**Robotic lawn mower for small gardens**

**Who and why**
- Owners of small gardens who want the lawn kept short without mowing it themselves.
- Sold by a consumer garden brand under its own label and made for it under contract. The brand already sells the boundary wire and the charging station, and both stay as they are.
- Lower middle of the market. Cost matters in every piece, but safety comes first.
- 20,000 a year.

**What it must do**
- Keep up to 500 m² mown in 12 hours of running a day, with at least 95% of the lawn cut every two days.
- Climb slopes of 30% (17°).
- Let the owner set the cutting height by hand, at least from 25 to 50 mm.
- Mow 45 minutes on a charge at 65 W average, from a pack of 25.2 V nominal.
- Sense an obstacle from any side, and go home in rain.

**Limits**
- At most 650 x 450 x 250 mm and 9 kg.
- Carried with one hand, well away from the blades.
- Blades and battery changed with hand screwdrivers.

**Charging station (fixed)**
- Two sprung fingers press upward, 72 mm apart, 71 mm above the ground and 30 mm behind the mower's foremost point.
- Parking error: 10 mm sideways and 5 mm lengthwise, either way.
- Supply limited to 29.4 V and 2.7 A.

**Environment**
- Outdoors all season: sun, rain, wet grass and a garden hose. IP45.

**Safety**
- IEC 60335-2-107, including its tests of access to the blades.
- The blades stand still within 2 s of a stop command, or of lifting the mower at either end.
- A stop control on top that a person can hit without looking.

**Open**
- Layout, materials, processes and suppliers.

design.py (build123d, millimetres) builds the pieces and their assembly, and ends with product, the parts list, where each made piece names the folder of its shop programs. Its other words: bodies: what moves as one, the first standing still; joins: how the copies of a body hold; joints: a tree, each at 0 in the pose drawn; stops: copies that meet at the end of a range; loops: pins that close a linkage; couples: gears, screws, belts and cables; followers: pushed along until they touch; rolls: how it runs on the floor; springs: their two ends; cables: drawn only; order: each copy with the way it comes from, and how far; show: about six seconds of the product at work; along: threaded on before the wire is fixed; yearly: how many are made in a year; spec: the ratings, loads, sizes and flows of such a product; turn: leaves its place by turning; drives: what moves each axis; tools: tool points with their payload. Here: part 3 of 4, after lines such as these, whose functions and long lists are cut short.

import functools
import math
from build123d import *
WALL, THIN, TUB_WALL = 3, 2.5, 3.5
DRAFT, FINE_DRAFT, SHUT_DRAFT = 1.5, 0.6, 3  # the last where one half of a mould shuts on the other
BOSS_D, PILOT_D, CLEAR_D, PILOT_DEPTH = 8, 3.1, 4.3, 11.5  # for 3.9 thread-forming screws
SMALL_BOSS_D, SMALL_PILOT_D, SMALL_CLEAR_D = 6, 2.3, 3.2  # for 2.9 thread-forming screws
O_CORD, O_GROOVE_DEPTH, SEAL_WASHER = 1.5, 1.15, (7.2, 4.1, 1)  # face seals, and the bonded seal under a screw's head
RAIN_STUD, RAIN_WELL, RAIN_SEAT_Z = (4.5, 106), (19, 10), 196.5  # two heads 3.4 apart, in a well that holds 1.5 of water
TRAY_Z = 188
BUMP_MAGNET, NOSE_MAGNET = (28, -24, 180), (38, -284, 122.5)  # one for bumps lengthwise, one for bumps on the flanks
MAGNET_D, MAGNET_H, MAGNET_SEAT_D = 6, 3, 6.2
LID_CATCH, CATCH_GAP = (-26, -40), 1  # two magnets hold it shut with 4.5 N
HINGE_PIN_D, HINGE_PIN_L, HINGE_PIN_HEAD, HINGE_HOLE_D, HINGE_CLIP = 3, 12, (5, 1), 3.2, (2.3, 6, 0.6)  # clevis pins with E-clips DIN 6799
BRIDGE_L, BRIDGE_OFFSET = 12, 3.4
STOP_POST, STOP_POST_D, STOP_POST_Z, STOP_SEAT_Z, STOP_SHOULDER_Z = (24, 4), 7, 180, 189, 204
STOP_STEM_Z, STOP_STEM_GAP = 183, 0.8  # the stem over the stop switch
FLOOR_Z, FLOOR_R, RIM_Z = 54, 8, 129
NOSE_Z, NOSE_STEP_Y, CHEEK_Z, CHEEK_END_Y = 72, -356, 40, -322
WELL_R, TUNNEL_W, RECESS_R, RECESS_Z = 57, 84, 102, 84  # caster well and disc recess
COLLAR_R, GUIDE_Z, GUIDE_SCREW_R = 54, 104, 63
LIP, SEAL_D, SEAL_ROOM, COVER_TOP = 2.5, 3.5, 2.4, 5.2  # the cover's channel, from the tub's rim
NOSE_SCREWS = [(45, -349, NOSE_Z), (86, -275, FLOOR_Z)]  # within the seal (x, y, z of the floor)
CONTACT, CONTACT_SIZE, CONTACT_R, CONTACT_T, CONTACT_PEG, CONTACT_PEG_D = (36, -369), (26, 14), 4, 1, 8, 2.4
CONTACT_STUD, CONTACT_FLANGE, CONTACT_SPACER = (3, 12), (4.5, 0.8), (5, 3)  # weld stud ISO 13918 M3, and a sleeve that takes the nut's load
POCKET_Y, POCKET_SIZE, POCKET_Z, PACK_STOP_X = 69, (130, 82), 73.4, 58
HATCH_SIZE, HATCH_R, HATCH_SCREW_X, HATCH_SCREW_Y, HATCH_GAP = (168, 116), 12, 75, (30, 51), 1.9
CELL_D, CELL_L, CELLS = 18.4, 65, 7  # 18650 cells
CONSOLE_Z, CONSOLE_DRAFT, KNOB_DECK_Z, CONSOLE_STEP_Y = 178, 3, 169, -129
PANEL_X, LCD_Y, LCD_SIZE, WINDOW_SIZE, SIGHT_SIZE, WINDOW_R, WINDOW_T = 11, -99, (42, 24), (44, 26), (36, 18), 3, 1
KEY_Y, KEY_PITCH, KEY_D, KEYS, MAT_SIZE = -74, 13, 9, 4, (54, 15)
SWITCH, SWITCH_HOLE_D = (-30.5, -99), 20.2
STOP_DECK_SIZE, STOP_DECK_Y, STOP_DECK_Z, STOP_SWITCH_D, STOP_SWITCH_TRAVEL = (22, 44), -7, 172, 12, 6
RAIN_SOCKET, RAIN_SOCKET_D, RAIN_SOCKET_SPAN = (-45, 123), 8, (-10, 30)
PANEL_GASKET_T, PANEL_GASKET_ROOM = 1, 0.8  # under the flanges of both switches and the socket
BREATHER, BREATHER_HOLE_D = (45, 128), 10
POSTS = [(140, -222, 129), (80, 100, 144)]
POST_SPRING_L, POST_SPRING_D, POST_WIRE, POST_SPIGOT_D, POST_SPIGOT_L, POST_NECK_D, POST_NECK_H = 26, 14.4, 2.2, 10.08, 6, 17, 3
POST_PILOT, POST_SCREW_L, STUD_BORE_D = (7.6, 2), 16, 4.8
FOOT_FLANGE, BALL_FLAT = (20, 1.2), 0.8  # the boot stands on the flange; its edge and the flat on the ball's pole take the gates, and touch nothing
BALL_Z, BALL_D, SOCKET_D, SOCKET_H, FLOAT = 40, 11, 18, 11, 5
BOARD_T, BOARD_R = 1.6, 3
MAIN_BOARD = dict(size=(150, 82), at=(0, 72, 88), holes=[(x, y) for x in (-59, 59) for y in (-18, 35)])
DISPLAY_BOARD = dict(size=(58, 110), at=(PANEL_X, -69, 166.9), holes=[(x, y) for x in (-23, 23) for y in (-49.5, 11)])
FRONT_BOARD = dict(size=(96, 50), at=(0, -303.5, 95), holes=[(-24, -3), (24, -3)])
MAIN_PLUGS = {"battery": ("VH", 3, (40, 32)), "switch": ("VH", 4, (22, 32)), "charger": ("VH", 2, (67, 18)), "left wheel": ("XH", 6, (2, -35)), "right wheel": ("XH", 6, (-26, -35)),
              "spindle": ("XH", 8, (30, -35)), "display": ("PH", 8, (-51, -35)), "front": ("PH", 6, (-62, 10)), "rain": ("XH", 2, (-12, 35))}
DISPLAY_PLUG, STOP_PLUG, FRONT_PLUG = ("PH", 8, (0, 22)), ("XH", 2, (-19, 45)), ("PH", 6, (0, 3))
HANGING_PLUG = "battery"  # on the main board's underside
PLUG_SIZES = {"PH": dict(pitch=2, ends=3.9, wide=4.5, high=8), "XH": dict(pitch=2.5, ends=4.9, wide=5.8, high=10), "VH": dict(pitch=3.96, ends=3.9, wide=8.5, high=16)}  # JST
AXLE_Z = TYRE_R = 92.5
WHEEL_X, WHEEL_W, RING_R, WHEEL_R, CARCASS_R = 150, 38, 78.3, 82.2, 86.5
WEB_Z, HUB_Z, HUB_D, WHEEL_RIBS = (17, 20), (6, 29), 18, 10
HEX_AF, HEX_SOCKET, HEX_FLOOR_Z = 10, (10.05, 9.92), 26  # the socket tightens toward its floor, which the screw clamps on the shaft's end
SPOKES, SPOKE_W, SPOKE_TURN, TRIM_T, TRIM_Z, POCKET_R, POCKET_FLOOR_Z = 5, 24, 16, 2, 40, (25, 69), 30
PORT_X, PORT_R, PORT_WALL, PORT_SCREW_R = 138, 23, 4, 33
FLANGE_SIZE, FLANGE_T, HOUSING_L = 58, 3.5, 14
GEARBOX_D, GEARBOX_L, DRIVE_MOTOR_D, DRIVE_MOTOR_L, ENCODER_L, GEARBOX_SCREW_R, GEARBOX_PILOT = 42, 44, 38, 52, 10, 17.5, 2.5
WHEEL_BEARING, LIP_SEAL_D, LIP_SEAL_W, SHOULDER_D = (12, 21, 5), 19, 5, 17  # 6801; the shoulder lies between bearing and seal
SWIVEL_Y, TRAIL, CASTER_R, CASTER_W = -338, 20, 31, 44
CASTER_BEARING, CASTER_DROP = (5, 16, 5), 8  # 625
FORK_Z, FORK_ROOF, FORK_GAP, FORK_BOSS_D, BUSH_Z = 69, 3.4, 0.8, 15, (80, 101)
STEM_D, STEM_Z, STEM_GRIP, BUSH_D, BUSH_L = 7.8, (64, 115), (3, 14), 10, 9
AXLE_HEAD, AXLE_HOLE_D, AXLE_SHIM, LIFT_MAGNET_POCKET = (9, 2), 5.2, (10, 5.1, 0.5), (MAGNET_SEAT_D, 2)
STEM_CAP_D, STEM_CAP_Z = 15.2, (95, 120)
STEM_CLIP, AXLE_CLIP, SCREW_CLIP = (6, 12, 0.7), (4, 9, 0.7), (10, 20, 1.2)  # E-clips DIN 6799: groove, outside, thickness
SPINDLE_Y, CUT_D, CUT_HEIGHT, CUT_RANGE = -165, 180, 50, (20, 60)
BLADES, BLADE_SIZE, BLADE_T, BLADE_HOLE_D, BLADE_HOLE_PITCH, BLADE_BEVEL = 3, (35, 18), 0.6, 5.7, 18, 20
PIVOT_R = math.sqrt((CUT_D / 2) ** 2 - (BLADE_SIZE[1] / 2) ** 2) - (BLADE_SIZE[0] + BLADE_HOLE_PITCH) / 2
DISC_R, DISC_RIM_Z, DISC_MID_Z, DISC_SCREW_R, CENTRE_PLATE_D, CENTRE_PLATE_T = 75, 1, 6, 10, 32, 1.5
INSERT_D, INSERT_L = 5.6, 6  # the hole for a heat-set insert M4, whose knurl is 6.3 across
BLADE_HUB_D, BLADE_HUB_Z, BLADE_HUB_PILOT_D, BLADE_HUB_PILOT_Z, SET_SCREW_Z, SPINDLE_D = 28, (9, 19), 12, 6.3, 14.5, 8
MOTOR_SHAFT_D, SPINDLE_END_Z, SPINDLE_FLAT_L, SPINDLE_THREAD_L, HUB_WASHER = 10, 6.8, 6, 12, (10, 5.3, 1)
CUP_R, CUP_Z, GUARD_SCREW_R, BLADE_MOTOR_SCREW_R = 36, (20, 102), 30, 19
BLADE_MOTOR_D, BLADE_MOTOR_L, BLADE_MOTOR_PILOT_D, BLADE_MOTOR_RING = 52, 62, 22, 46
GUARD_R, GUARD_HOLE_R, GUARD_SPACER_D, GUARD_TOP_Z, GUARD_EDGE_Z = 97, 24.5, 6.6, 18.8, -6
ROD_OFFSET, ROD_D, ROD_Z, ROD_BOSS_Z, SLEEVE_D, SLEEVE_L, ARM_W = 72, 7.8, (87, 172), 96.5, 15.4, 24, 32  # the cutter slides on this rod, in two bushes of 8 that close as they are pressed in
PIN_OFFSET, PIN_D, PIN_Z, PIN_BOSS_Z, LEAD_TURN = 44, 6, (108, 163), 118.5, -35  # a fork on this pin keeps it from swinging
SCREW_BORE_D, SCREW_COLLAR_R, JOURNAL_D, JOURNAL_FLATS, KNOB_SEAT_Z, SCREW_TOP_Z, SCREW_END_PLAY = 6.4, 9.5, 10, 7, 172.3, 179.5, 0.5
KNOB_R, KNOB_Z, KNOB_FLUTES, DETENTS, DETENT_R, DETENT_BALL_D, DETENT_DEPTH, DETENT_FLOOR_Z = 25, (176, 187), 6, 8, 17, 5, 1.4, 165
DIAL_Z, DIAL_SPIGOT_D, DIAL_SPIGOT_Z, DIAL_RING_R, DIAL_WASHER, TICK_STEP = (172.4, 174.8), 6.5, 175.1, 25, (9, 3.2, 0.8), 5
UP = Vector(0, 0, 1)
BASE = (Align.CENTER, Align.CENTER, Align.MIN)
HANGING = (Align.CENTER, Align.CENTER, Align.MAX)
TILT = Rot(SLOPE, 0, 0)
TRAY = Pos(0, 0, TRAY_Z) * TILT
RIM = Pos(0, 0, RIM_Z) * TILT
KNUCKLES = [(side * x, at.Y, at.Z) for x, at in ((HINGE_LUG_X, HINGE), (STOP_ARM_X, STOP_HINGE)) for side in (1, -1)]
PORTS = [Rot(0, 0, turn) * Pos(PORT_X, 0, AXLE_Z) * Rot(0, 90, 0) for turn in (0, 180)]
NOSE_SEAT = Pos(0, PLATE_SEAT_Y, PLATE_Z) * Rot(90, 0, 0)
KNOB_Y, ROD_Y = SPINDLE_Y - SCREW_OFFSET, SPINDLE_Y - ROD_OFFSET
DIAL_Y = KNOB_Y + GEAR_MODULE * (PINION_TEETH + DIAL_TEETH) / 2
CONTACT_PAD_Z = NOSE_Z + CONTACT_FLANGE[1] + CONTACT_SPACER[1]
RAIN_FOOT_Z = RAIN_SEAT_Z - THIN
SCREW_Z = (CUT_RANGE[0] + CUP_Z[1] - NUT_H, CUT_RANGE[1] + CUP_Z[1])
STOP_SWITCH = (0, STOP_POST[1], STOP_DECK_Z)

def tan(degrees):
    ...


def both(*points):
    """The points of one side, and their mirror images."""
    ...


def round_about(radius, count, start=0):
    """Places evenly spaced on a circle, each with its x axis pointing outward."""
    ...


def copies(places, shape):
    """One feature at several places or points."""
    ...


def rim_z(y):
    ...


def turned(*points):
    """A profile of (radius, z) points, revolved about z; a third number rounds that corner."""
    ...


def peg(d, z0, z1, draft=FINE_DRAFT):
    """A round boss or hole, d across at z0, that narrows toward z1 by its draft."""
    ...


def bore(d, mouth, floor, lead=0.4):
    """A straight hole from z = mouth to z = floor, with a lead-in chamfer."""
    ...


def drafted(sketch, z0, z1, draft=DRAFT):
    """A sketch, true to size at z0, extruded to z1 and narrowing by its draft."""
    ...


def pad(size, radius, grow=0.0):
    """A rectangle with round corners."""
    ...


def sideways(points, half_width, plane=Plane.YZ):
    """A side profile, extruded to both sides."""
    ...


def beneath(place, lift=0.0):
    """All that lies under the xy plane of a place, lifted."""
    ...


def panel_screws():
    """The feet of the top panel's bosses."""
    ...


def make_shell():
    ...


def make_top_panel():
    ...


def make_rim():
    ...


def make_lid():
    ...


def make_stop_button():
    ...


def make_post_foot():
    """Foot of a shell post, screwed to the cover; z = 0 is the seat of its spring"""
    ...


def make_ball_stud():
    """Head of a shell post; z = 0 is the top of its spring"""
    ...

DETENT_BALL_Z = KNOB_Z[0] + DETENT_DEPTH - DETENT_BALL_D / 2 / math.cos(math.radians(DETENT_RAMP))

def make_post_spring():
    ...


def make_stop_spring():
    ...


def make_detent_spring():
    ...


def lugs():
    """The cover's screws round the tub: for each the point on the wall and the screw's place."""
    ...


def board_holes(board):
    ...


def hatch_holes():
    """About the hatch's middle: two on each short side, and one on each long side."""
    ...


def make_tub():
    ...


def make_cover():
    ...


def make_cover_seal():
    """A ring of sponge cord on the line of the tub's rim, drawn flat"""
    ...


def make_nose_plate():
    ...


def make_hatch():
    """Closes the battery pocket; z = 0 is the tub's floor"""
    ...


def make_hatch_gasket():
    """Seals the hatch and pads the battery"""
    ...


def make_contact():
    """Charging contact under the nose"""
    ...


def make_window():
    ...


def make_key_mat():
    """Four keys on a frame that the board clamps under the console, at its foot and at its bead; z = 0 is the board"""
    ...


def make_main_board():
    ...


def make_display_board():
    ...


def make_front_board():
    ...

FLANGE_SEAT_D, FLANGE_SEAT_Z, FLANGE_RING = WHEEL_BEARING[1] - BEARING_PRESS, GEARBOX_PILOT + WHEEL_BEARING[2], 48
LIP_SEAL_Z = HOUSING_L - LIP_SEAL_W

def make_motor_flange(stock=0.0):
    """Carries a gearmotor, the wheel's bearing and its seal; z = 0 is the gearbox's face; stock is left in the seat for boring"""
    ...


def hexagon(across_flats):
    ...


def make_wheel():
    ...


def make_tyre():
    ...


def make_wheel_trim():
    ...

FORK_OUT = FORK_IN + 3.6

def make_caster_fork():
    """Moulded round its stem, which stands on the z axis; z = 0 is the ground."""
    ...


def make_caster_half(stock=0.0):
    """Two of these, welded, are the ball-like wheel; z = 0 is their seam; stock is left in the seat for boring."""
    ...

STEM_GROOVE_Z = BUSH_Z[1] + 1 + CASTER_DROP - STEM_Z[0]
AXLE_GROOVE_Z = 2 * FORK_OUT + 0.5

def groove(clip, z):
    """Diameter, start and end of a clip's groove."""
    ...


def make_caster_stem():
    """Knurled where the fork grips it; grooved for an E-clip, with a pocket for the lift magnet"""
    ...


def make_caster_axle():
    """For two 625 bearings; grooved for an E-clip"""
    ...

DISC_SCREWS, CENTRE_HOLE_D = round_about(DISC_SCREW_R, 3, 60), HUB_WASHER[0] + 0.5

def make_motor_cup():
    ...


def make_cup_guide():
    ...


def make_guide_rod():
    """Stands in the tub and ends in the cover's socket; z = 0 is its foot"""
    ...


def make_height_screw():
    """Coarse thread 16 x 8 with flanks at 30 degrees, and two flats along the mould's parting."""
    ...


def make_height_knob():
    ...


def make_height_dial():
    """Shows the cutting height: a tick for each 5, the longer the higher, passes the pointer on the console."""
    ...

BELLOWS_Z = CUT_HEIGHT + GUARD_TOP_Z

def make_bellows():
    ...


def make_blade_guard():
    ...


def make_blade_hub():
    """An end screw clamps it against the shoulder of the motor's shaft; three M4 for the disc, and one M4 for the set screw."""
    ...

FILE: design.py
def make_blade_disc():
    rim, mid = DISC_RIM_Z, DISC_MID_Z
    with BuildPart() as disc:
        add(turned((0, mid), (32, mid), (50, rim), (DISC_R, rim), (DISC_R - 0.2, rim + 5), (DISC_R - 2.2, rim + 5), (DISC_R - 2.5, rim + WALL), (50.5, rim + WALL), (32.5, mid + WALL), (0, mid + WALL)))
        # The labyrinth's inner ring, and a boss for each blade's insert.
        add(turned((GUARD_HOLE_R - 3.2, mid + 1), (GUARD_HOLE_R - 1.2, mid + 1), (GUARD_HOLE_R - 1.4, mid + 8), (GUARD_HOLE_R - 3, mid + 8)))
        with Locations(*round_about(PIVOT_R, BLADES)):
            add(peg(INSERT_D + 6.4, rim + 1, rim + INSERT_L + 3, DRAFT))
            add(peg(INSERT_D, rim, rim + INSERT_L + 1, 0), mode=Mode.SUBTRACT)
        add(bore(BLADE_HUB_PILOT_D + 0.1, mid + WALL, mid, 0.3), mode=Mode.SUBTRACT)
        with Locations(*DISC_SCREWS):
            Cylinder(CLEAR_D / 2, 30, mode=Mode.SUBTRACT)
    return disc.part


def make_centre_plate():
    with BuildPart() as plate:
        with BuildSketch():
            Circle(CENTRE_PLATE_D / 2)
            Circle(CENTRE_HOLE_D / 2, mode=Mode.SUBTRACT)
            with Locations(*DISC_SCREWS):
                Circle(CLEAR_D / 2, mode=Mode.SUBTRACT)
        extrude(amount=CENTRE_PLATE_T)
    return plate.part


def make_blade():
    """Reversible, with two holes and two ground edges."""
    length, width = BLADE_SIZE
    with BuildPart() as blade:
        with BuildSketch():
            RectangleRounded(length, width, 0.5)
            with Locations(*both((BLADE_HOLE_PITCH / 2, 0))):
                Circle(BLADE_HOLE_D / 2, mode=Mode.SUBTRACT)
        extrude(amount=BLADE_T)
        add([sideways([(way * width / 2, 0), (way * width / 2, 1), (way * (width / 2 - 1 / tan(BLADE_BEVEL)), 1)], length) for way in (1, -1)], mode=Mode.SUBTRACT)
    return blade.part


# Bought parts.


def pan_screw(d, length, head_d, head_h, point):
    with BuildPart() as screw:
        add(turned((0, -length), (d / 2 - min(point, 0.4 * d), -length), (d / 2, point - length), (d / 2, 0), (head_d / 2, 0), (head_d / 2, head_h / 2), (head_d / 3, head_h), (0, head_h)))
        with Locations((0, 0, head_h)):
            for turn in (0, 90):
                Box(head_d / 2, d / 5, head_h, rotation=(0, 0, turn), mode=Mode.SUBTRACT)
    return screw.part


def tapping_screw(d, length):
    return pan_screw(d, length, round(1.9 * d, 1), 0.83 * d, 0.8 * d)


def machine_screw(d, length):
    """ISO 7045."""
    return pan_screw(d, length, *{3: (5.6, 2.4), 4: (8, 3.1), 5: (9.5, 3.7)}[d], 0.12 * d)


def tube(outer, inner, z0, z1):
    return turned((inner / 2, z0), (outer / 2, z0), (outer / 2, z1), (inner / 2, z1))


def make_gearbox_screw():
    with BuildPart() as screw:
        add(turned((0, -10), (1.55, -10), (2, -9.5), (2, 0), (3.5, 0), (3.5, 3.6), (3.15, 4), (0, 4)))
        add(drafted(hexagon(3), 4, 1.8, 0), mode=Mode.SUBTRACT)
    return screw.part


def make_set_screw():
    with BuildPart() as screw:
        add(turned((0, -8), (1.55, -8), (2, -7.5), (2, 0), (0, 0)))
        add(drafted(hexagon(2), 0, -3, 0), mode=Mode.SUBTRACT)
    return screw.part


def make_blade_screw():
    """DIN 923 M4; z = 0 is the end of its shoulder."""
    with BuildPart() as screw:
        add(turned((0, -5), (1.55, -5), (2, -4.5), (2, 0), (2.75, 0), (2.75, 1.2), (4.25, 1.2), (4.25, 3.2), (3.85, 3.6), (0, 3.6)))
        with Locations((0, 0, 3.6)):
            Box(10, 1.2, 2.4, mode=Mode.SUBTRACT)
    return screw.part


def make_lock_nut():
    with BuildPart() as nut:
        extrude(hexagon(5.5), amount=2.4)
        Cylinder(1.5, 6, mode=Mode.SUBTRACT)
        add(turned((1.5, 2.4), (2.6, 2.4), (2.2, 4), (1.5, 4)))
    return nut.part


def make_contact_stud():
    """z = 0 is the welded face of its flange."""
    (d, length), (flange, thick) = CONTACT_STUD, CONTACT_FLANGE
    return turned((0, 0), (flange / 2, 0), (flange / 2, thick), (d / 2, thick), (d / 2, length - 0.35), (d / 2 - 0.35, length), (0, length))


def dowel_profile(d, z0, z1):
    r, length = d / 2, z1 - z0
    return [(0, 0), (r - 0.3, 0), (r, 0.8), (r, length - 0.8), (r - 0.3, length), (0, length)]


def dowel(d, z0, z1):
    return turned(*dowel_profile(d, z0, z1))


HINGE_GROOVE_Z = 2 * BRIDGE_OFFSET + WALL + 0.2


def make_hinge_pin():
    """z = 0 is under its head."""
    r, (head, thick), (root, start, end) = HINGE_PIN_D / 2, HINGE_PIN_HEAD, groove(HINGE_CLIP, HINGE_GROOVE_Z)
    return turned((0, -thick), (head / 2, -thick), (head / 2, 0), (r, 0), (r, start), (root / 2, start), (root / 2, end), (r, end), (r, HINGE_PIN_L - 0.3), (r - 0.3, HINGE_PIN_L), (0, HINGE_PIN_L))


def e_clip(inner, outer, thick):
    with BuildPart() as clip:
        add(tube(outer, inner, 0, thick))
        Box(outer, 0.85 * inner, 2, align=(Align.MIN, Align.CENTER, Align.CENTER), mode=Mode.SUBTRACT)
    return clip.part


def bearing_rings(size):
    inner, outer, width = size
    split, land = inner + 0.32 * (outer - inner), outer - 0.28 * (outer - inner)
    return tube(split, inner, 0, width), tube(outer, land, 0, width) + tube(land, split + 0.1, 0.3, width - 0.3)


def o_ring(inner, cord=O_CORD):
    with BuildPart() as ring_:
        Torus((inner + cord) / 2, cord / 2)
    return ring_.part


def make_lip_seal():
    shaft, r = WHEEL_BEARING[0], LIP_SEAL_D / 2 + 0.12
    return turned((shaft / 2 - 0.1, 1), (7.3, 2.5), (r - 1.2, 2.5), (r - 1.2, 0.1), (r, 0.1), (r, LIP_SEAL_W), (7, LIP_SEAL_W), (shaft / 2 - 0.1, 1.8))


def make_bush():
    """Flanged plain bearing 8 x 10 x 10; z = 0 is under its flange."""
    return turned((4.01, 1), (7.5, 1), (7.5, 0), (BUSH_D / 2, 0), (BUSH_D / 2, 0.5 - BUSH_L), (BUSH_D / 2 - 0.4, -BUSH_L), (4.01, -BUSH_L))


def make_gearmotor():
    """Gearbox, motor and encoder cap; z = 0 is the mounting face."""
    box_r, motor_r, motor_end = GEARBOX_D / 2, DRIVE_MOTOR_D / 2, -GEARBOX_L - DRIVE_MOTOR_L
    with BuildPart() as case:
        add(turned((0, motor_end - ENCODER_L), (motor_r - 2, motor_end - ENCODER_L), (motor_r - 1, motor_end - ENCODER_L + 1), (motor_r - 1, motor_end), (motor_r, motor_end), (motor_r, -GEARBOX_L),
                   (box_r - 0.8, -GEARBOX_L), (box_r, 0.8 - GEARBOX_L), (box_r, -0.5), (box_r - 0.5, 0), (10.4, 0), (10.4, GEARBOX_PILOT), (8.8, GEARBOX_PILOT), (8.8, 0), (6.03, 0), (6.03, -20), (0, -20)))
        add([tube(GEARBOX_D + 1, GEARBOX_D - 0.8, z, z + 0.8) for z in (-11, -36)], mode=Mode.SUBTRACT)
        add(copies(round_about(GEARBOX_SCREW_R, 4), peg(4, 0, -9, 0)), mode=Mode.SUBTRACT)
    return case.part


SHAFT_SHOULDER, SHAFT_END = WHEEL_X + HUB_Z[0] - 1 - PORT_X, WHEEL_X + HEX_FLOOR_Z - PORT_X


def make_gearmotor_shaft():
    with BuildPart() as shaft:
        add(drafted(hexagon(HEX_AF), SHAFT_SHOULDER, SHAFT_END, 0) & turned((0, 0), (7, 0), (7, SHAFT_END - 2.2), (4.8, SHAFT_END), (0, SHAFT_END)))
        r, shoulder = WHEEL_BEARING[0] / 2 + 0.005, SHAFT_SHOULDER + 0.15
        add(turned((0, -19.9), (r, -19.9), (r, shoulder - 1), (r - 0.4, shoulder), (0, shoulder)))  # a lead-in for the bearing and the seal's lip
        add(peg(5, SHAFT_END, SHAFT_END - 14, 0), mode=Mode.SUBTRACT)
    return shaft.part


def make_blade_motor():
    """z = 0 is the mounting face; the shaft points down."""
    r, spigot, hole = BLADE_MOTOR_D / 2, BLADE_MOTOR_PILOT_D / 2, MOTOR_SHAFT_D / 2 + 0.03
    with BuildPart() as case:
        add(turned((hole, -2), (spigot - 0.4, -2), (spigot, -1.6), (spigot, 0), (r - 0.5, 0), (r, 0.5), (r, BLADE_MOTOR_L - 2), (r - 2, BLADE_MOTOR_L), (0, BLADE_MOTOR_L), (0, 50), (hole, 50)))
        add([tube(2 * r + 1, 2 * r - 0.8, z, z + 0.8) for z in (10, 48)], mode=Mode.SUBTRACT)
        add(copies(round_about(BLADE_MOTOR_SCREW_R, 4, 45), peg(4, 0, 7, 0)), mode=Mode.SUBTRACT)
    return case.part


def make_blade_motor_shaft():
    """Stepped for the hub, with a closed flat and a thread in its end; z = 0 is the blades' plane."""
    end, step, top, r, journal = SPINDLE_END_Z, BLADE_HUB_Z[1], CUP_Z[0] + WALL + 49.9, SPINDLE_D / 2 - 0.005, MOTOR_SHAFT_D / 2
    with BuildPart() as shaft:
        add(turned((0, end), (r - 0.4, end), (r, end + 0.4), (r, step), (journal, step), (journal, top), (0, top)))
        with Locations((SPINDLE_D / 2 + 0.5, 0, SET_SCREW_Z)):
            Box(2, SPINDLE_D, SPINDLE_FLAT_L, mode=Mode.SUBTRACT)
        add(peg(5, end, end + SPINDLE_THREAD_L, 0), mode=Mode.SUBTRACT)
    return shaft.part


def make_battery():
    """Seven cells side by side in a shrink sleeve, with the protection board across their ends."""
    with BuildPart() as pack:
        with BuildSketch(Plane.XZ):
            with GridLocations(CELL_D, 0, CELLS, 1):
                Circle(CELL_D / 2 + 0.3)
            Rectangle(CELL_D * (CELLS - 1), CELL_D - 4)
        extrude(amount=-CELL_L - 1)
        with BuildSketch(Plane.XZ.offset(-CELL_L - 1)):
            SlotOverall(CELL_D * CELLS - 2, CELL_D - 2)
        extrude(amount=-5)
    return pack.part


def plug(family, ways):
    """A keyed header with its plug in it."""
    size = PLUG_SIZES[family]
    length = size["pitch"] * (ways - 1) + size["ends"]
    with BuildPart() as mated:
        Box(length, size["wide"], 0.7 * size["high"], align=BASE)
        Box(length - 1.6, size["wide"] - 1.8, size["high"], align=BASE)
        with Locations(*both((length / 2 - 1.8, 0.9 - size["wide"] / 2))):
            Box(1, 1.6, size["high"], align=BASE)
    return mated.part


def make_lcd():
    with BuildPart() as lcd:
        extrude(pad(LCD_SIZE, 1), amount=6)
        add(drafted(pad(SIGHT_SIZE, 0.5), 6, 5.6, 0), mode=Mode.SUBTRACT)
    return lcd.part


def make_power_switch():
    """z = 0 is the panel's face."""
    r = SWITCH_HOLE_D / 2
    with BuildPart() as switch:
        add(turned((0, -14), (r - 0.8, -14), (r - 0.1, -8), (r + 0.35, -WALL - 0.05), (r - 0.1, -WALL - 0.05), (r - 0.1, PANEL_GASKET_ROOM), (r + 1.9, PANEL_GASKET_ROOM), (r + 1.6, 2.5), (0, 2.5)))
        add(peg(16, 2, 7, 3) & beneath(Pos(0, 0, 4) * Rot(12, 0, 0)))
        with Locations((0, 3.5, -14), (0, -3.5, -14)):
            Box(4.8, 0.8, 7, align=HANGING)
    return switch.part


def make_ring_lug():
    with BuildPart() as lug:
        add(tube(6.5, 3.2, 0, 0.5))
        with Locations((0, 4.5)):
            Box(3, 4, 0.5, align=BASE)
        with Locations((0, 8.5, 1.7)):
            Box(3.4, 6, 3.4)
    return lug.part


def make_stop_switch():
    """z = 0 is the panel's face."""
    r = STOP_SWITCH_D / 2
    with BuildPart() as switch:
        add(turned((0, -16), (r - 0.6, -16), (r, -8), (r + 0.5, -WALL - 0.05), (r, -WALL - 0.05), (r, PANEL_GASKET_ROOM), (r + 2, PANEL_GASKET_ROOM), (r + 1.7, 2), (3.05, 2), (3.05, -12), (0, -12)))
        with Locations(*both((2.5, 0, -16))):
            Box(0.8, 2.8, 6, align=HANGING)
    return switch.part


def make_stop_plunger():
    top = STOP_STEM_Z - STOP_STEM_GAP - STOP_DECK_Z
    return turned((0, -5), (3, -5), (3, top - 2), (5, top - 2), (5, top - 0.3), (4.7, top), (0, top))


def make_rain_socket():
    """With its plug in it; z = 0 is the panel's face."""
    r, (tail, top) = RAIN_SOCKET_D / 2, RAIN_SOCKET_SPAN
    return turned((0, tail), (r - 0.5, tail), (r, tail + 0.5), (r, PANEL_GASKET_ROOM), (6.5, PANEL_GASKET_ROOM), (6.5, 3), (r, 3), (r, 5), (5, 5), (5, 13), (4.5, 13), (4.5, top - 8), (3, top), (0, top))


def panel_gasket(outer, inner):
    """A flat ring under a flange, at its free thickness; z = 0 is the panel's face."""
    squeeze = (PANEL_GASKET_T - PANEL_GASKET_ROOM) / 2
    return tube(outer, inner, -squeeze, PANEL_GASKET_T - squeeze)


def make_socket_nut():
    with BuildPart() as nut:
        extrude(hexagon(13), amount=4)
        Cylinder(RAIN_SOCKET_D / 2, 10, mode=Mode.SUBTRACT)
    return nut.part


def make_stem_cap():
    """Closes the caster's post, so that the stem runs outside the sealed room."""
    r, (low, high) = STEM_CAP_D / 2, STEM_CAP_Z
    return turned((r, low), (r + 1.5, low), (r + 1.5, high), (r, high + 1.5), (0, high + 1.5), (0, high), (r, high))


def make_breather():
    r, wall = BREATHER_HOLE_D / 2 + 0.1, COVER_TOP - SEAL_ROOM
    return turned((0, 5), (r + 1.5, 5), (r + 2.5, 4), (r + 2.5, 0), (r, 0), (r, -wall), (r + 0.6, -wall), (r - 0.6, -wall - 3), (2.5, -wall - 3), (2.5, 3), (0, 3))


def make_post_boot():
    """z = 0 is the spring's seat."""
    cuff = POST_NECK_D / 2 - 0.5
    inner = [(cuff, FOOT_FLANGE[1] - POST_NECK_H), (cuff, 0), *[((10.8, 8.6)[k % 2], POST_SPRING_L * (k + 1) / 10) for k in range(9)], (cuff, POST_SPRING_L), (cuff, POST_SPRING_L + POST_NECK_H)]
    return turned(*inner, *[(r + 1.5, z) for r, z in inner[::-1]])


def make_socket_grommet():
    """z = 0 is the ball's centre."""
    r = SOCKET_D / 2 + 0.5
    with BuildPart() as grommet:
        add(turned((5, -SOCKET_H / 2), (r, -SOCKET_H / 2), (r - 0.1, SOCKET_H / 2), (1.5, SOCKET_H / 2), (1.5, 0), (4.3, -3.4)))
        Sphere(BALL_D / 2 + 0.03, mode=Mode.SUBTRACT)
    return grommet.part


def make_detent_ball():
    with BuildPart() as ball:
        Sphere(DETENT_BALL_D / 2)
    return ball.part


# Where the pieces stand.

OVER = Rot(180, 0, 0)
SWIVEL = Pos(0, SWIVEL_Y, 0)
CASTER = SWIVEL * Pos(0, TRAIL, CASTER_R) * Rot(0, 90, 0)
CASTER_SIDES = [CASTER, CASTER * OVER]
CUTTER = Pos(0, SPINDLE_Y, CUT_HEIGHT)
KNOB = Pos(0, KNOB_Y, 0)
WHEELS = [port * Pos(0, 0, WHEEL_X - PORT_X) for port in PORTS]
TRIMS = [wheel * Rot(0, 0, SPOKE_TURN) for wheel in WHEELS]
PIVOTS = [CUTTER * place for place in round_about(PIVOT_R, BLADES)]
CONTACTS = [Pos(x, y, NOSE_Z) * Rot(0, 0, 0 if x > 0 else 180) for x, y in both(CONTACT)]

POST_SPOTS = both(*POSTS)
POST_LEAN = round(math.degrees(math.asin(FLOAT / (BALL_Z - POST_SPRING_L / 2))), 1)
DISPLAY_TOP = DISPLAY_BOARD["at"][2] + BOARD_T
CONTACT_LUG_Z = CONTACT_PAD_Z + 0.5  # on a washer and a sleeve, so that no plastic lies in the joint
SLEEVE = CUTTER * Pos(0, -ROD_OFFSET, CUP_Z[1])
DIAL = Pos(0, DIAL_Y, 0)
DETENT = KNOB * Pos(DETENT_R, 0)
HINGE_PINS = [Pos(at) * Rot(0, -math.copysign(90, at[0]), 0) * Pos(0, 0, -HINGE_GROOVE_Z / 2) for at in KNUCKLES]
NOSE_SEATS = [Pos(x, y, rim_z(y) + COVER_TOP + 0.6) for x, y, _ in both(*NOSE_SCREWS)]
GEARBOX_SEATS = [port * at * Pos(0, 0, FLANGE_T) for port in PORTS for at in round_about(GEARBOX_SCREW_R, 4)]
RAIN_SEAT = Pos(*RAIN_SOCKET, rim_z(RAIN_SOCKET[1]) + COVER_TOP) * TILT
CATCH = TRAY * Pos(LID_CATCH)
RING_SINK = O_GROOVE_DEPTH - O_CORD / 2
PLUGS = {name: Pos(MAIN_BOARD["at"]) * Pos(*at, BOARD_T) for name, (_, _, at) in MAIN_PLUGS.items()}
PLUGS[HANGING_PLUG] = Pos(MAIN_BOARD["at"]) * Pos(MAIN_PLUGS[HANGING_PLUG][2]) * OVER
PLUGS["stop"] = Pos(DISPLAY_BOARD["at"]) * Pos(STOP_PLUG[2]) * Rot(0, 180, 0)
PLUGS["display end"] = Pos(DISPLAY_BOARD["at"]) * Pos(DISPLAY_PLUG[2]) * Rot(0, 180, 0)
PLUGS["front end"] = Pos(FRONT_BOARD["at"]) * Pos(*FRONT_PLUG[2], BOARD_T)

if __name__ == "__main__":
    screw, small_screw = tapping_screw(3.9, 13), tapping_screw(2.9, 8)
    wheel_inner, wheel_outer = bearing_rings(WHEEL_BEARING)
    caster_inner, caster_outer = bearing_rings(CASTER_BEARING)
    lug_seats = [*[Pos(at) for at in both((*CONTACT, CONTACT_LUG_Z))], *[Pos(at) * OVER for at in both((*RAIN_STUD, RAIN_FOOT_Z))]]
    assembly = Compound(children=[
        Location() * make_tub(),  # Tub-1
        NOSE_SEAT * make_nose_plate(),  # Nose plate-1
        *copies([at * Pos(0, 0, -CONTACT_T) for at in CONTACTS], make_contact()),  # Contact
        *copies(CONTACTS, make_contact_stud()),  # Contact stud
        *copies([at * Pos(0, 0, RING_SINK) for at in CONTACTS], o_ring(CONTACT_SPACER[0])),  # Contact O-ring
        *copies([at * Pos(0, 0, CONTACT_FLANGE[1]) for at in CONTACTS], tube(CONTACT_SPACER[0], SMALL_CLEAR_D, 0, CONTACT_SPACER[1])),  # Contact sleeve
        *copies(both((*CONTACT, CONTACT_PAD_Z)), tube(7, SMALL_CLEAR_D, 0, 0.5)),  # Contact washer
        *copies(lug_seats, make_ring_lug()),  # Ring lug
        *copies([at * Pos(0, 0, 0.5) for at in lug_seats], make_lock_nut()),  # Lock nut
        Location() * make_cover(),  # Cover-1
        Pos(0, 0, SEAL_ROOM / 2) * RIM * make_cover_seal(),  # Cover seal-1
        *copies([*[(at.X, at.Y, rim_z(at.Y) + 0.5) for _, at in lugs()], *[at * Pos(0, 0, SEAL_WASHER[2]) for at in NOSE_SEATS]], screw),  # Cover screw
        *copies([*GEARBOX_SEATS, *NOSE_SEATS], tube(*SEAL_WASHER[:2], 0, SEAL_WASHER[2])),  # Bonded seal
        RAIN_SEAT * make_rain_socket(),  # Rain socket-1
        RAIN_SEAT * panel_gasket(13, RAIN_SOCKET_D),  # Socket gasket-1
        RAIN_SEAT * Pos(0, 0, SEAL_ROOM - COVER_TOP) * OVER * make_socket_nut(),  # Socket nut-1
        Pos(*BREATHER, rim_z(BREATHER[1]) + COVER_TOP) * TILT * make_breather(),  # Breather-1
        Pos(0, POCKET_Y - POCKET_SIZE[1] / 2 + 1.3, POCKET_Z - CELL_D / 2 - 0.3) * make_battery(),  # Battery-1
        Pos(0, POCKET_Y, FLOOR_Z - HATCH_GAP) * make_hatch_gasket(),  # Hatch gasket-1
        Pos(0, POCKET_Y, FLOOR_Z) * make_hatch(),  # Hatch-1
        *copies([Pos(x, POCKET_Y + y, FLOOR_Z - HATCH_GAP - THIN) * OVER for x, y in hatch_holes()], screw),  # Hatch screw
        # Electrics
        Pos(MAIN_BOARD["at"]) * make_main_board(),  # Main board-1
        Pos(FRONT_BOARD["at"]) * make_front_board(),  # Front board-1
        Pos(DISPLAY_BOARD["at"]) * make_display_board(),  # Display board-1
        *copies([*[Pos(at) * Pos(0, 0, BOARD_T) for board in (MAIN_BOARD, FRONT_BOARD) for at in board_holes(board)], *[Pos(at) * OVER for at in board_holes(DISPLAY_BOARD)]], small_screw),  # Board screw
        PLUGS["battery"] * plug("VH", 3),  # Battery plug-1
        PLUGS["switch"] * plug("VH", 4),  # Switch plug-1
        PLUGS["charger"] * plug("VH", 2),  # Power plug-1
        PLUGS["rain"] * plug("XH", 2),  # Rain plug-1
        PLUGS["stop"] * plug("XH", 2),  # Stop plug-1
        *copies([PLUGS["left wheel"], PLUGS["right wheel"]], plug("XH", 6)),  # Six-way plug
        PLUGS["spindle"] * plug("XH", 8),  # Eight-way plug-1
        *copies([PLUGS["front"], PLUGS["front end"]], plug("PH", 6)),  # Front plug
        *copies([PLUGS["display"], PLUGS["display end"]], plug("PH", 8)),  # Display plug
        Pos(PANEL_X, LCD_Y, DISPLAY_TOP) * make_lcd(),  # LCD-1
        Pos(PANEL_X, LCD_Y, CONSOLE_Z - WINDOW_T) * make_window(),  # Window-1
        Pos(PANEL_X, KEY_Y, DISPLAY_TOP) * make_key_mat(),  # Key mat-1
        Pos(*SWITCH, CONSOLE_Z) * make_power_switch(),  # Power switch-1
        Pos(*SWITCH, CONSOLE_Z) * panel_gasket(24, 20),  # Power switch gasket-1
        Pos(STOP_SWITCH) * panel_gasket(16, STOP_SWITCH_D),  # Stop switch gasket-1
        Pos(STOP_SWITCH) * make_stop_switch(),  # Stop switch-1
        Pos(STOP_SWITCH) * make_stop_plunger(),  # Stop switch plunger-1
        # Drive wheels
        *copies(PORTS, make_motor_flange()),  # Motor flange
        *copies(PORTS, make_gearmotor()),  # Gearmotor
        *copies([port * Rot(0, 0, SPOKE_TURN) for port in PORTS], make_gearmotor_shaft()),  # Gearmotor shaft
        *copies([port * Pos(0, 0, GEARBOX_PILOT) for port in PORTS], wheel_outer),  # Wheel bearing outer
        *copies([port * Pos(0, 0, GEARBOX_PILOT) for port in PORTS], wheel_inner),  # Wheel bearing inner
        *copies([port * Pos(0, 0, LIP_SEAL_Z) for port in PORTS], make_lip_seal()),  # Lip seal
        *copies([port * Pos(0, 0, RING_SINK) for port in PORTS], o_ring(FLANGE_RING)),  # Flange O-ring
        *copies([at * Pos(0, 0, SEAL_WASHER[2]) for at in GEARBOX_SEATS], make_gearbox_screw()),  # Gearbox screw
        *copies([port * at * Pos(0, 0, FLANGE_T) for port in PORTS for at in round_about(PORT_SCREW_R, 4, 45)], screw),  # Flange screw
        *copies(TRIMS, make_wheel()),  # Wheel
        *copies(TRIMS, make_tyre()),  # Tyre
        *copies([at * Pos(0, 0, HUB_Z[1]) for at in WHEELS], tube(15, 5.3, 0, 1.2)),  # Wheel washer
        *copies([at * Pos(0, 0, HUB_Z[1] + 1.2) for at in WHEELS], machine_screw(5, 16)),  # Wheel screw
        *copies(TRIMS, make_wheel_trim()),  # Wheel trim
        # Caster
        *copies([SWIVEL * Pos(0, 0, BUSH_Z[0]) * OVER, SWIVEL * Pos(0, 0, BUSH_Z[1]), SLEEVE * Pos(0, 0, -SLEEVE_L) * OVER, SLEEVE], make_bush()),  # Bush
        SWIVEL * make_caster_fork(),  # Caster fork-1
        SWIVEL * Pos(0, 0, STEM_Z[0]) * make_caster_stem(),  # Caster stem-1
        SWIVEL * Pos(0, 0, STEM_Z[0] + STEM_GROOVE_Z + 0.02) * Rot(0, 0, 90) * e_clip(*STEM_CLIP),  # Stem clip-1
        SWIVEL * Pos(0, 0, STEM_Z[1] - LIFT_MAGNET_POCKET[1]) * peg(MAGNET_D, 0, MAGNET_H, 0),  # Lift magnet-1
        SWIVEL * make_stem_cap(),  # Stem cap-1
        *copies(CASTER_SIDES, make_caster_half()),  # Caster half
        *copies([at * Pos(0, 0, CASTER_W / 2 - CASTER_BEARING[2]) for at in CASTER_SIDES], caster_outer),  # Caster bearing outer
        *copies([at * Pos(0, 0, CASTER_W / 2 - CASTER_BEARING[2]) for at in CASTER_SIDES], caster_inner),  # Caster bearing inner
        *copies([at * Pos(0, 0, CASTER_W / 2) for at in CASTER_SIDES], tube(*AXLE_SHIM[:2], 0, AXLE_SHIM[2])),  # Axle shim
        CASTER * Pos(0, 0, -FORK_OUT - 0.08) * make_caster_axle(),  # Caster axle-1
        CASTER * Pos(0, 0, AXLE_GROOVE_Z - FORK_OUT - 0.06) * Rot(0, 0, 180) * e_clip(*AXLE_CLIP),  # Axle clip-1
        # Cutter
        Pos(0, SPINDLE_Y, BELLOWS_Z) * make_bellows(),  # Bellows-1
        Pos(0, SPINDLE_Y, 0) * make_cup_guide(),  # Cup guide-1
        *copies([Pos(0, SPINDLE_Y, GUIDE_Z + WALL) * at for at in round_about(GUIDE_SCREW_R, 4, 45)], screw),  # Guide screw
        Pos(0, ROD_Y, ROD_Z[0]) * make_guide_rod(),  # Guide rod-1
        Pos(0, SPINDLE_Y + PIN_OFFSET, PIN_Z[0]) * dowel(PIN_D, *PIN_Z),  # Guide pin-1
        CUTTER * make_motor_cup(),  # Motor cup-1
        CUTTER * Pos(0, 0, CUP_Z[0] + WALL) * make_blade_motor(),  # Blade motor-1
        CUTTER * Pos(0, 0, CUP_Z[0] + WALL - RING_SINK) * o_ring(BLADE_MOTOR_RING),  # Motor O-ring-1
        CUTTER * make_blade_motor_shaft(),  # Blade motor shaft-1
        *copies([CUTTER * at * Pos(0, 0, CUP_Z[0]) * OVER for at in round_about(BLADE_MOTOR_SCREW_R, 4, 45)], machine_screw(4, 8)),  # Motor screw
        CUTTER * make_blade_guard(),  # Blade guard-1
        *copies([CUTTER * at * Pos(0, 0, GUARD_TOP_Z - THIN) * OVER for at in round_about(GUARD_SCREW_R, 3, 90)], screw),  # Guard screw
        CUTTER * make_blade_hub(),  # Blade hub-1
        CUTTER * Pos(0, 0, BLADE_HUB_PILOT_Z) * OVER * tube(*HUB_WASHER[:2], 0, HUB_WASHER[2]),  # Hub washer-1
        CUTTER * Pos(0, 0, BLADE_HUB_PILOT_Z - HUB_WASHER[2]) * OVER * machine_screw(5, 10),  # Hub screw-1
        CUTTER * Pos(SPINDLE_D / 2 + 7.5, 0, SET_SCREW_Z) * Rot(0, 90, 0) * make_set_screw(),  # Set screw-1
        CUTTER * make_blade_disc(),  # Blade disc-1
        CUTTER * Pos(0, 0, DISC_MID_Z - CENTRE_PLATE_T) * make_centre_plate(),  # Centre plate-1
        *copies([CUTTER * at * Pos(0, 0, DISC_MID_Z - CENTRE_PLATE_T) * OVER for at in DISC_SCREWS], machine_screw(4, 12)),  # Disc screw
        *copies([at * Pos(0, 0, DISC_RIM_Z) * OVER for at in PIVOTS], tube(INSERT_D, 4, -INSERT_L, 0)),  # Insert
        *copies([at * Pos(BLADE_HOLE_PITCH / 2, 0) for at in PIVOTS], make_blade()),  # Blade
        *copies([at * Pos(0, 0, DISC_RIM_Z) * OVER for at in PIVOTS], make_blade_screw()),  # Blade screw
        KNOB * make_height_screw(),  # Height screw-1
        KNOB * Pos(0, 0, KNOB_DECK_Z) * o_ring(7.5),  # Screw O-ring-1
        KNOB * Pos(0, 0, SCREW_Z[0] - SCREW_CLIP[2] - 0.02) * Rot(0, 0, 90) * e_clip(*SCREW_CLIP),  # Screw clip-1
        KNOB * make_height_knob(),  # Height knob-1
        KNOB * Pos(0, 0, SCREW_TOP_Z + 2) * screw,  # Knob screw-1
        DETENT * Pos(0, 0, DETENT_FLOOR_Z) * make_detent_spring(),  # Detent spring-1
        DETENT * Pos(0, 0, DETENT_BALL_Z) * make_detent_ball(),  # Detent ball-1
        DIAL * make_height_dial(),  # Height dial-1
        DIAL * Pos(0, 0, DIAL_SPIGOT_Z) * tube(*DIAL_WASHER[:2], 0, DIAL_WASHER[2]),  # Dial washer-1
        DIAL * Pos(0, 0, DIAL_SPIGOT_Z + DIAL_WASHER[2]) * small_screw,  # Dial screw-1
        # Shell
        *copies(POST_SPOTS, make_post_foot()),  # Post foot
        *copies([(x, y, z + POST_SPIGOT_L) for x, y, z in POST_SPOTS], tapping_screw(3.9, POST_SCREW_L)),  # Post screw
        *copies(POST_SPOTS, make_post_spring()),  # Post spring
        *copies(POST_SPOTS, make_post_boot()),  # Post boot
        *copies([(x, y, z + POST_SPRING_L) for x, y, z in POST_SPOTS], make_ball_stud()),  # Ball stud
        *copies([(x, y, z + BALL_Z) for x, y, z in POST_SPOTS], make_socket_grommet()),  # Socket grommet
        Location() * make_shell(),  # Shell-1
        Location() * make_rim(),  # Rim-1
        Location() * make_top_panel(),  # Top panel-1
        *copies([Pos(x, y, z - THIN) * OVER for x, y, z in panel_screws()], screw),  # Panel screw
        *copies(both((*RAIN_STUD, RAIN_SEAT_Z)), machine_screw(3, 10)),  # Rain stud
        *copies([BUMP_MAGNET, CATCH.position - UP * MAGNET_H, CATCH * Pos(0, 0, CATCH_GAP), NOSE_MAGNET], peg(MAGNET_D, 0, MAGNET_H, 0)),  # Magnet
        TRAY * make_lid(),  # Lid-1
        *copies(HINGE_PINS, make_hinge_pin()),  # Hinge pin
        *copies([at * Pos(0, 0, HINGE_GROOVE_Z + 0.02) * Rot(0, 0, turn) for at, turn in zip(HINGE_PINS, (180, 0) * 2)], e_clip(*HINGE_CLIP)),  # Hinge clip
        Pos(0, 0, TRAY_Z) * make_stop_button(),  # Stop button-1
        *copies(both((*STOP_POST, STOP_SEAT_Z)), make_stop_spring()),  # Stop spring
        *copies(both((*STOP_POST, STOP_POST_Z - 1)), tube(12, 4.3, 0, 1)),  # Stop washer
        *copies([Pos(at) * OVER for at in both((*STOP_POST, STOP_POST_Z - 1))], screw),  # Stop screw
    ])


def named(piece, *numbers):
    return [f"{piece}-{k}" for k in numbers]


def first(piece, count):
    return named(piece, *range(1, count + 1))


def made(name, material, finish, **more):
    return name, {"folder": name.lower().replace(" ", "_"), "material": material, "finish": finish, **more}


def bought(name, what, finish="stainless steel", **more):
    return name, {"bought": what, "finish": finish, **more}


def thread(d, pitch, start, end, male=False):
    return {"male": male, "d": d, "pitch": pitch, "from": list(start), "to": list(end)}


def tapped(places, d, pitch, start, end):
    return [thread(d, pitch, (at * Pos(0, 0, start)).position, (at * Pos(0, 0, end)).position) for at in places]


def put(names, way, travel, **more):
    return {"put": names if isinstance(names, list) else [names], "from": list(way), "travel": travel, **more}


def group(name, base, *steps):
    return {"group": name, "steps": [{"put": base if isinstance(base, list) else [base]}, *steps]}


def joint(name, kind, on, moves, at, axis, **more):
    return {"name": name, "type": kind, "on": on, "moves": moves, "at": list(at), "axis": list(axis), **more}


def cable(d, colour, *way):
    """Each point of the way is (place, direction), on the chassis unless a body is named before it."""
    return {"d": d, "finish": f"{colour} rubber", "through": [[p[0] if len(p) == 3 else "chassis", list(p[-2]), list(p[-1])] for p in way]}


def mouth(name, family="XH", aside=0.0):
    """Where a lead leaves its plug."""
    return (PLUGS[name] * Pos(aside, 0, PLUG_SIZES[family]["high"])).position


GREY, BLACK, GLOSS = "#63646d plastic", "#1b1b1d plastic", "#0f1218 plastic"
ABOVE, BELOW, AHEAD, BEHIND, LEFT, RIGHT = (0, 0, 1), (0, 0, -1), (0, -1, 0), (0, 1, 0), (1, 0, 0), (-1, 0, 0)
RIM_UP = Plane(RIM).z_dir
SIDES = ((1, "left wheel", LEFT, RIGHT), (2, "right wheel", RIGHT, LEFT))
GEARMOTOR = "DC motor 24 V 25 W with planetary gear 42 mm, 169:1, 34 rpm, 4.5 N m, and Hall encoder"
BLADE_MOTOR = "brushless motor 52 x 62, 24 V 40 W, 2900 rpm, with Hall sensors, two 6000 bearings and a stepped shaft tapped M5"
STOP_CONTACT = "sealed snap-in plunger switch 12, normally closed, 30 V 2 A, opens after 1.5 of 6 travel"
TRAVEL = [h - CUT_HEIGHT for h in CUT_RANGE]
WHEEL_SPEED = round(20000 / 60 / TYRE_R * 180 / math.pi)  # 20 m/min
BENDS = [Vector(x, y, z + POST_SPRING_L / 2) for x, y, z in POST_SPOTS]
BALLS = [Vector(x, y, z + BALL_Z) for x, y, z in POST_SPOTS]
BAY_Y, BAY_Z = POCKET_Y + POCKET_SIZE[1] / 2 - 5.5, FLOOR_Z + 5
CLIP_Z = RECESS_Z + TUB_WALL + 8
LEAD_Z = CUP_Z[0] + WALL + BLADE_MOTOR_L
LEAD_WAY = CUTTER * Rot(0, 0, LEAD_TURN)
TOP_PLUGS = ["Switch plug-1", "Power plug-1", "Rain plug-1", *first("Six-way plug", 2), "Eight-way plug-1", "Front plug-1", "Display plug-1"]

product = {
    "name": "Robotic lawn mower",
    "yearly": 20000,
    "pieces": dict([
        made("Tub", "PP-GF30", BLACK),
        made("Nose plate", "PP-GF30", "#e9dc52 plastic"),
        made("Contact", "brass C260", "nickel"),
        made("Cover", "ABS", BLACK),
        made("Hatch", "PP-GF30", BLACK),
        made("Hatch gasket", "foam", "dark grey foam"),
        made("Main board", "FR4", "green plastic"),
        made("Front board", "FR4", "green plastic"),
        made("Display board", "FR4", "green plastic"),
        made("Window", "PC", "clear"),
        made("Key mat", "silicone", "light grey rubber"),
        made("Motor flange", "PA6-GF30", BLACK),
        made("Wheel", "PP-GF30", "#d8d6cc plastic"),
        made("Tyre", "TPE", "black rubber"),
        made("Wheel trim", "ASA", BLACK),
        made("Caster fork", "PA6-GF30", BLACK),
        made("Caster half", "PA6", GLOSS),
        made("Caster stem", "stainless steel 304", "stainless steel"),
        made("Caster axle", "stainless steel 304", "stainless steel"),
        made("Bellows", "rubber EPDM", "black rubber"),
        made("Cup guide", "PP-GF30", "#3a3b3e plastic"),
        made("Guide rod", "stainless steel 304", "stainless steel"),
        made("Motor cup", "PA6-GF30", BLACK),
        made("Blade guard", "PP", BLACK),
        made("Blade hub", "aluminium 6061-T6", "aluminium", threads=[*tapped(DISC_SCREWS, 4, 0.7, *BLADE_HUB_Z), thread(4, 0.7, (BLADE_HUB_D / 2, 0, SET_SCREW_Z), (SPINDLE_D / 2, 0, SET_SCREW_Z))]),
        made("Blade disc", "PA6-GF30", "#2b2e36 plastic"),
        made("Centre plate", "steel DC01", "zinc steel"),
        made("Blade", "stainless steel 420", "stainless steel"),
        made("Height screw", "acetal (POM)", "white plastic"),
        made("Height knob", "PA6", GREY),
        made("Height dial", "acetal (POM)", "white plastic"),
        made("Detent spring", "stainless steel 304", "stainless steel"),
        made("Post spring", "stainless steel 304", "stainless steel"),
        made("Post foot", "ABS", "white plastic", threads=[thread(POST_SPIGOT_D, POST_WIRE, (0, 0, 0), (0, 0, POST_SPIGOT_L), male=True)]),
        made("Ball stud", "ABS", "white plastic", threads=[thread(POST_SPIGOT_D, POST_WIRE, (0, 0, 0), (0, 0, -POST_SPIGOT_L), male=True)]),
        made("Shell", "ASA", GREY),
        made("Rim", "ASA", GREY),
        made("Top panel", "PC-ABS", GLOSS),
        made("Lid", "PC", GLOSS),
        made("Stop button", "ASA", "#e8392d plastic"),
        made("Stop spring", "stainless steel 304", "stainless steel"),
        *[bought(f"{use} screw", "TAPPING 3.9x13") for use in ("Cover", "Hatch", "Flange", "Guide", "Guard", "Knob", "Panel", "Stop")],
        bought("Board screw", "TAPPING 2.9x8", "zinc steel"),
        bought("Dial screw", "TAPPING 2.9x8"),
        bought("Post screw", f"TAPPING 3.9x{POST_SCREW_L}"),
        bought("Contact stud", "flanged weld stud ISO 13918 PT M3 x 12", "nickel", material="brass C260", threads=[thread(3, 0.5, (0, 0, 1.5), (0, 0, CONTACT_STUD[1]), male=True)]),
        bought("Contact sleeve", "spacer sleeve 3.2 x 5 x 3", "nickel", material="brass C360"),
        bought("Rain stud", "ISO7045 M3x10"),
        # The next six come with a locking patch on their thread (DIN 267-28), which their names leave out
        bought("Motor screw", "ISO7045 M4x8"),
        bought("Disc screw", "ISO7045 M4x12"),
        bought("Hub screw", "ISO7045 M5x10"),  # the disc turns the way that tightens it
        bought("Wheel screw", "ISO7045 M5x16"),
        bought("Gearbox screw", "ISO4762 M4x10"),
        bought("Set screw", "ISO4026 M4x8"),
        bought("Blade screw", "shoulder screw DIN 923 M4 x 1.2 with locking patch", material="stainless steel 304", threads=[thread(4, 0.7, (0, 0, 0), (0, 0, -5), male=True)]),
        bought("Insert", "heat-set insert M4 x 6, knurled, for a hole of 5.6", "brass", material="brass C360", threads=tapped([Location()], 4, 0.7, 0, -INSERT_L)),
        bought("Lock nut", "ISO10511 M3"),
        bought("Socket nut", "ISO4035 M8x1", "nickel"),
        bought("Bonded seal", "bonded seal M4, 4.1 x 7.2 x 1, with NBR lip", material="stainless steel 304"),
        bought("Axle shim", "shim DIN 988 5 x 10 x 0.5", material="stainless steel 304"),
        bought("Wheel washer", "large washer ISO 7093 M5", material="stainless steel 304"),
        bought("Stop washer", "large washer ISO 7093 M4", material="stainless steel 304"),
        bought("Dial washer", "large washer ISO 7093 M3", material="stainless steel 304"),
        bought("Contact washer", "ISO7089 M3"),
        bought("Hub washer", "ISO7089 M5"),
        bought("Stem clip", "DIN6799 6"),
        bought("Axle clip", "DIN6799 4"),
        bought("Screw clip", "DIN6799 10"),
        bought("Hinge clip", "DIN6799 2.3"),
        bought("Hinge pin", "clevis pin 3 x 12 with a groove for an E-clip", material="stainless steel 304"),
        bought("Guide pin", "ISO2338 6x55"),
        bought("Detent ball", "BALL 5"),
        bought("Magnet", "MAGNET 6x3", "nickel"),
        bought("Lift magnet", "MAGNET 6x3", "nickel"),
        *[bought(f"{use} bearing {ring_}", f"sealed ball bearing {number}-2RS", "steel", material="steel") for use, number in (("Wheel", 6801), ("Caster", 625)) for ring_ in ("inner", "outer")],
        bought("Bush", "flanged plain bearing 8 x 10 x 10", "#d9d2b0 plastic", material="acetal (POM)"),
        bought("Lip seal", "shaft seal 12 x 19 x 5", "black rubber", material="rubber NBR"),
        bought("Flange O-ring", "ORING 48x1.5", "black rubber"),
        bought("Screw O-ring", "ORING 7.5x1.5", "black rubber"),
        bought("Motor O-ring", "ORING 46x1.5", "black rubber"),
        bought("Contact O-ring", "ORING 5x1.5", "black rubber"),
        bought("Cover seal", "closed-cell EPDM sponge cord 3.5, joined to a ring", "dark grey foam", material="foam"),
        bought("Stem cap", "round end cap 15 x 25", "black rubber", material="rubber EPDM"),
        bought("Rain socket", "sealed M8 panel socket with its plug", BLACK, material="PA6", grams=9, threads=[thread(RAIN_SOCKET_D, 1, (0, 0, 0), (0, 0, RAIN_SOCKET_SPAN[0]), male=True)]),
        *[bought(f"{use} gasket", f"flat sealing washer {size} x 1", "black rubber", material="rubber EPDM") for use, size in (("Socket", "8 x 13"), ("Stop switch", "12 x 16"), ("Power switch", "20 x 24"))],
        bought("Breather", "push-in vent plug 10 with PTFE membrane", "grey rubber", material="TPE"),
        bought("Post boot", "bellows boot 16 x 33", "black rubber", material="rubber EPDM"),
        bought("Socket grommet", "ball socket grommet 11 x 19", "black rubber", material="rubber EPDM"),
        bought("Gearmotor", GEARMOTOR, "steel", material="steel", grams=560, threads=tapped(round_about(GEARBOX_SCREW_R, 4), 4, 0.7, 0, -9)),
        bought("Gearmotor shaft", GEARMOTOR, "steel", material="steel", grams=45, threads=tapped([Location()], 5, 0.8, SHAFT_END, SHAFT_END - 14)),
        bought("Blade motor", BLADE_MOTOR, "aluminium", material="steel", grams=560, threads=tapped(round_about(BLADE_MOTOR_SCREW_R, 4, 45), 4, 0.7, 0, 7)),
        bought("Blade motor shaft", BLADE_MOTOR, "steel", material="steel", grams=37, threads=tapped([Location()], 5, 0.8, SPINDLE_END_Z, SPINDLE_END_Z + SPINDLE_THREAD_L)),
        bought("Battery", "lithium-ion battery pack 7S1P, 25.2 V 3 Ah, for charging at 2.7 A, with protection board and thermistor", "#2a62b8 plastic", material="PVC", grams=380),
        bought("LCD", "LCD module 128 x 64, 3.3 V, I2C", "#8fa58a plastic", material="glass", grams=10),
        bought("Power switch", "sealed round rocker switch 20, 30 V 10 A", BLACK, material="PA6", grams=6),
        bought("Stop switch", STOP_CONTACT, BLACK, material="PA6", grams=5),
        bought("Stop switch plunger", STOP_CONTACT, "white plastic", material="acetal (POM)", grams=1),
        bought("Ring lug", "crimp ring terminal M3", "tin", material="copper", grams=0.6),
        *[bought(name, f"JST {kind} connector, header and plug", "white plastic", material="PA6", grams=grams)
          for name, kind, grams in (("Battery plug", "VH 3-way", 2), ("Switch plug", "VH 4-way", 2.5), ("Power plug", "VH 2-way", 1.5), ("Rain plug", "XH 2-way", 0.5), ("Stop plug", "XH 2-way", 0.5),
                                    ("Six-way plug", "XH 6-way", 1), ("Eight-way plug", "XH 8-way", 1.5), ("Front plug", "PH 6-way", 0.6), ("Display plug", "PH 8-way", 0.8))],
    ]),
    "bodies": {
        "chassis": ["Tub-1"],
        **{side: [f"{piece}-{k}" for piece in ("Gearmotor shaft", "Wheel bearing inner", "Wheel", "Tyre", "Wheel washer", "Wheel screw", "Wheel trim")] for k, side, *_ in SIDES},
        "caster fork": ["Caster fork-1", "Caster stem-1", "Stem clip-1", "Lift magnet-1", "Caster axle-1", "Axle clip-1", *first("Caster bearing inner", 2), *first("Axle shim", 2)],
        "caster wheel": [*first("Caster half", 2), *first("Caster bearing outer", 2)],
        "cutter": ["Motor cup-1", *named("Bush", 3, 4), "Blade motor-1", "Motor O-ring-1", *first("Motor screw", 4), "Blade guard-1", *first("Guard screw", 3)],
        "disc": ["Blade motor shaft-1", "Blade hub-1", "Hub washer-1", "Hub screw-1", "Set screw-1", "Blade disc-1", "Centre plate-1", *first("Disc screw", 3), *first("Insert", BLADES), *first("Blade screw", BLADES)],
        **{f"blade {k}": [f"Blade-{k}"] for k in range(1, BLADES + 1)},
        "knob": ["Height screw-1", "Screw O-ring-1", "Screw clip-1", "Height knob-1", "Knob screw-1"],
        "dial": ["Height dial-1"],
        "detent": ["Detent ball-1"],
        **{f"post {k}": [f"Ball stud-{k}"] for k in range(1, 5)},
        "shell": ["Shell-1", "Rim-1", "Top panel-1", *first("Panel screw", 8), *first("Socket grommet", 4), *first("Rain stud", 2), *named("Ring lug", 3, 4), *named("Lock nut", 3, 4),
                  *named("Magnet", 1, 2, 4), *first("Stop spring", 2), *first("Hinge pin", 4), *first("Hinge clip", 4)],
        "lid": ["Lid-1", "Magnet-3"],
        "stop button": ["Stop button-1", *first("Stop washer", 2), *first("Stop screw", 2)],
        "stop plunger": ["Stop switch plunger-1"],
    },
    "joins": [
        # Both welds are ultrasonic; the ridges that melt are not drawn
        ["Nose plate-1", "Tub-1", "weld"],
        ["Caster half-1", "Caster half-2", "weld"],
        *[[name, "Tub-1", "press"] for name in (*first("Bush", 2), "Stem cap-1", "Guide rod-1")],
        *[[name, "Motor cup-1", "press"] for name in named("Bush", 3, 4)],
        ["Guide pin-1", "Cup guide-1", "press"],
        *[[f"Contact stud-{k}", f"Contact-{k}", "weld"] for k in (1, 2)],  # by capacitor discharge, so that the plate has no hole within its O-ring
        *[[name, "Cover-1", "snap"] for name in ("Power switch-1", "Stop switch-1", "Breather-1")],
        ["Window-1", "Cover-1", "glue"],
        # Each connector is one piece here: its header is soldered, and its plug pulls out
        *[[name, "Main board-1", "solder"] for name in ("Battery plug-1", *TOP_PLUGS)],
        ["Front plug-2", "Front board-1", "solder"],
        *[[name, "Display board-1", "solder"] for name in ("Display plug-2", "Stop plug-1", "LCD-1")],
        *[[f"{a}-{k}", f"{b}-{k}", how] for k in (1, 2) for a, b, how in (
            ("Wheel bearing outer", "Motor flange", "press"), ("Lip seal", "Motor flange", "press"), ("Wheel bearing inner", "Gearmotor shaft", "press"),
            ("Tyre", "Wheel", "overmould"), ("Wheel trim", "Wheel", "snap"), ("Caster bearing outer", "Caster half", "press"))],
        ["Caster fork-1", "Caster stem-1", "overmould"],
        ["Lift magnet-1", "Caster stem-1", "glue"],
        *[[name, "Blade disc-1", "press"] for name in first("Insert", BLADES)],  # melted in, with their knurls
        *[[f"Post spring-{k}", f"{end}-{k}", "press"] for k in range(1, 5) for end in ("Post foot", "Ball stud")],  # the end coils are screwed on, and grip the thread's root
        *[[name, "Shell-1", "press"] for name in first("Socket grommet", 4)],
        *[[name, "Rim-1", "glue"] for name in named("Magnet", 1, 2, 4)],
        ["Magnet-3", "Lid-1", "glue"],
    ],
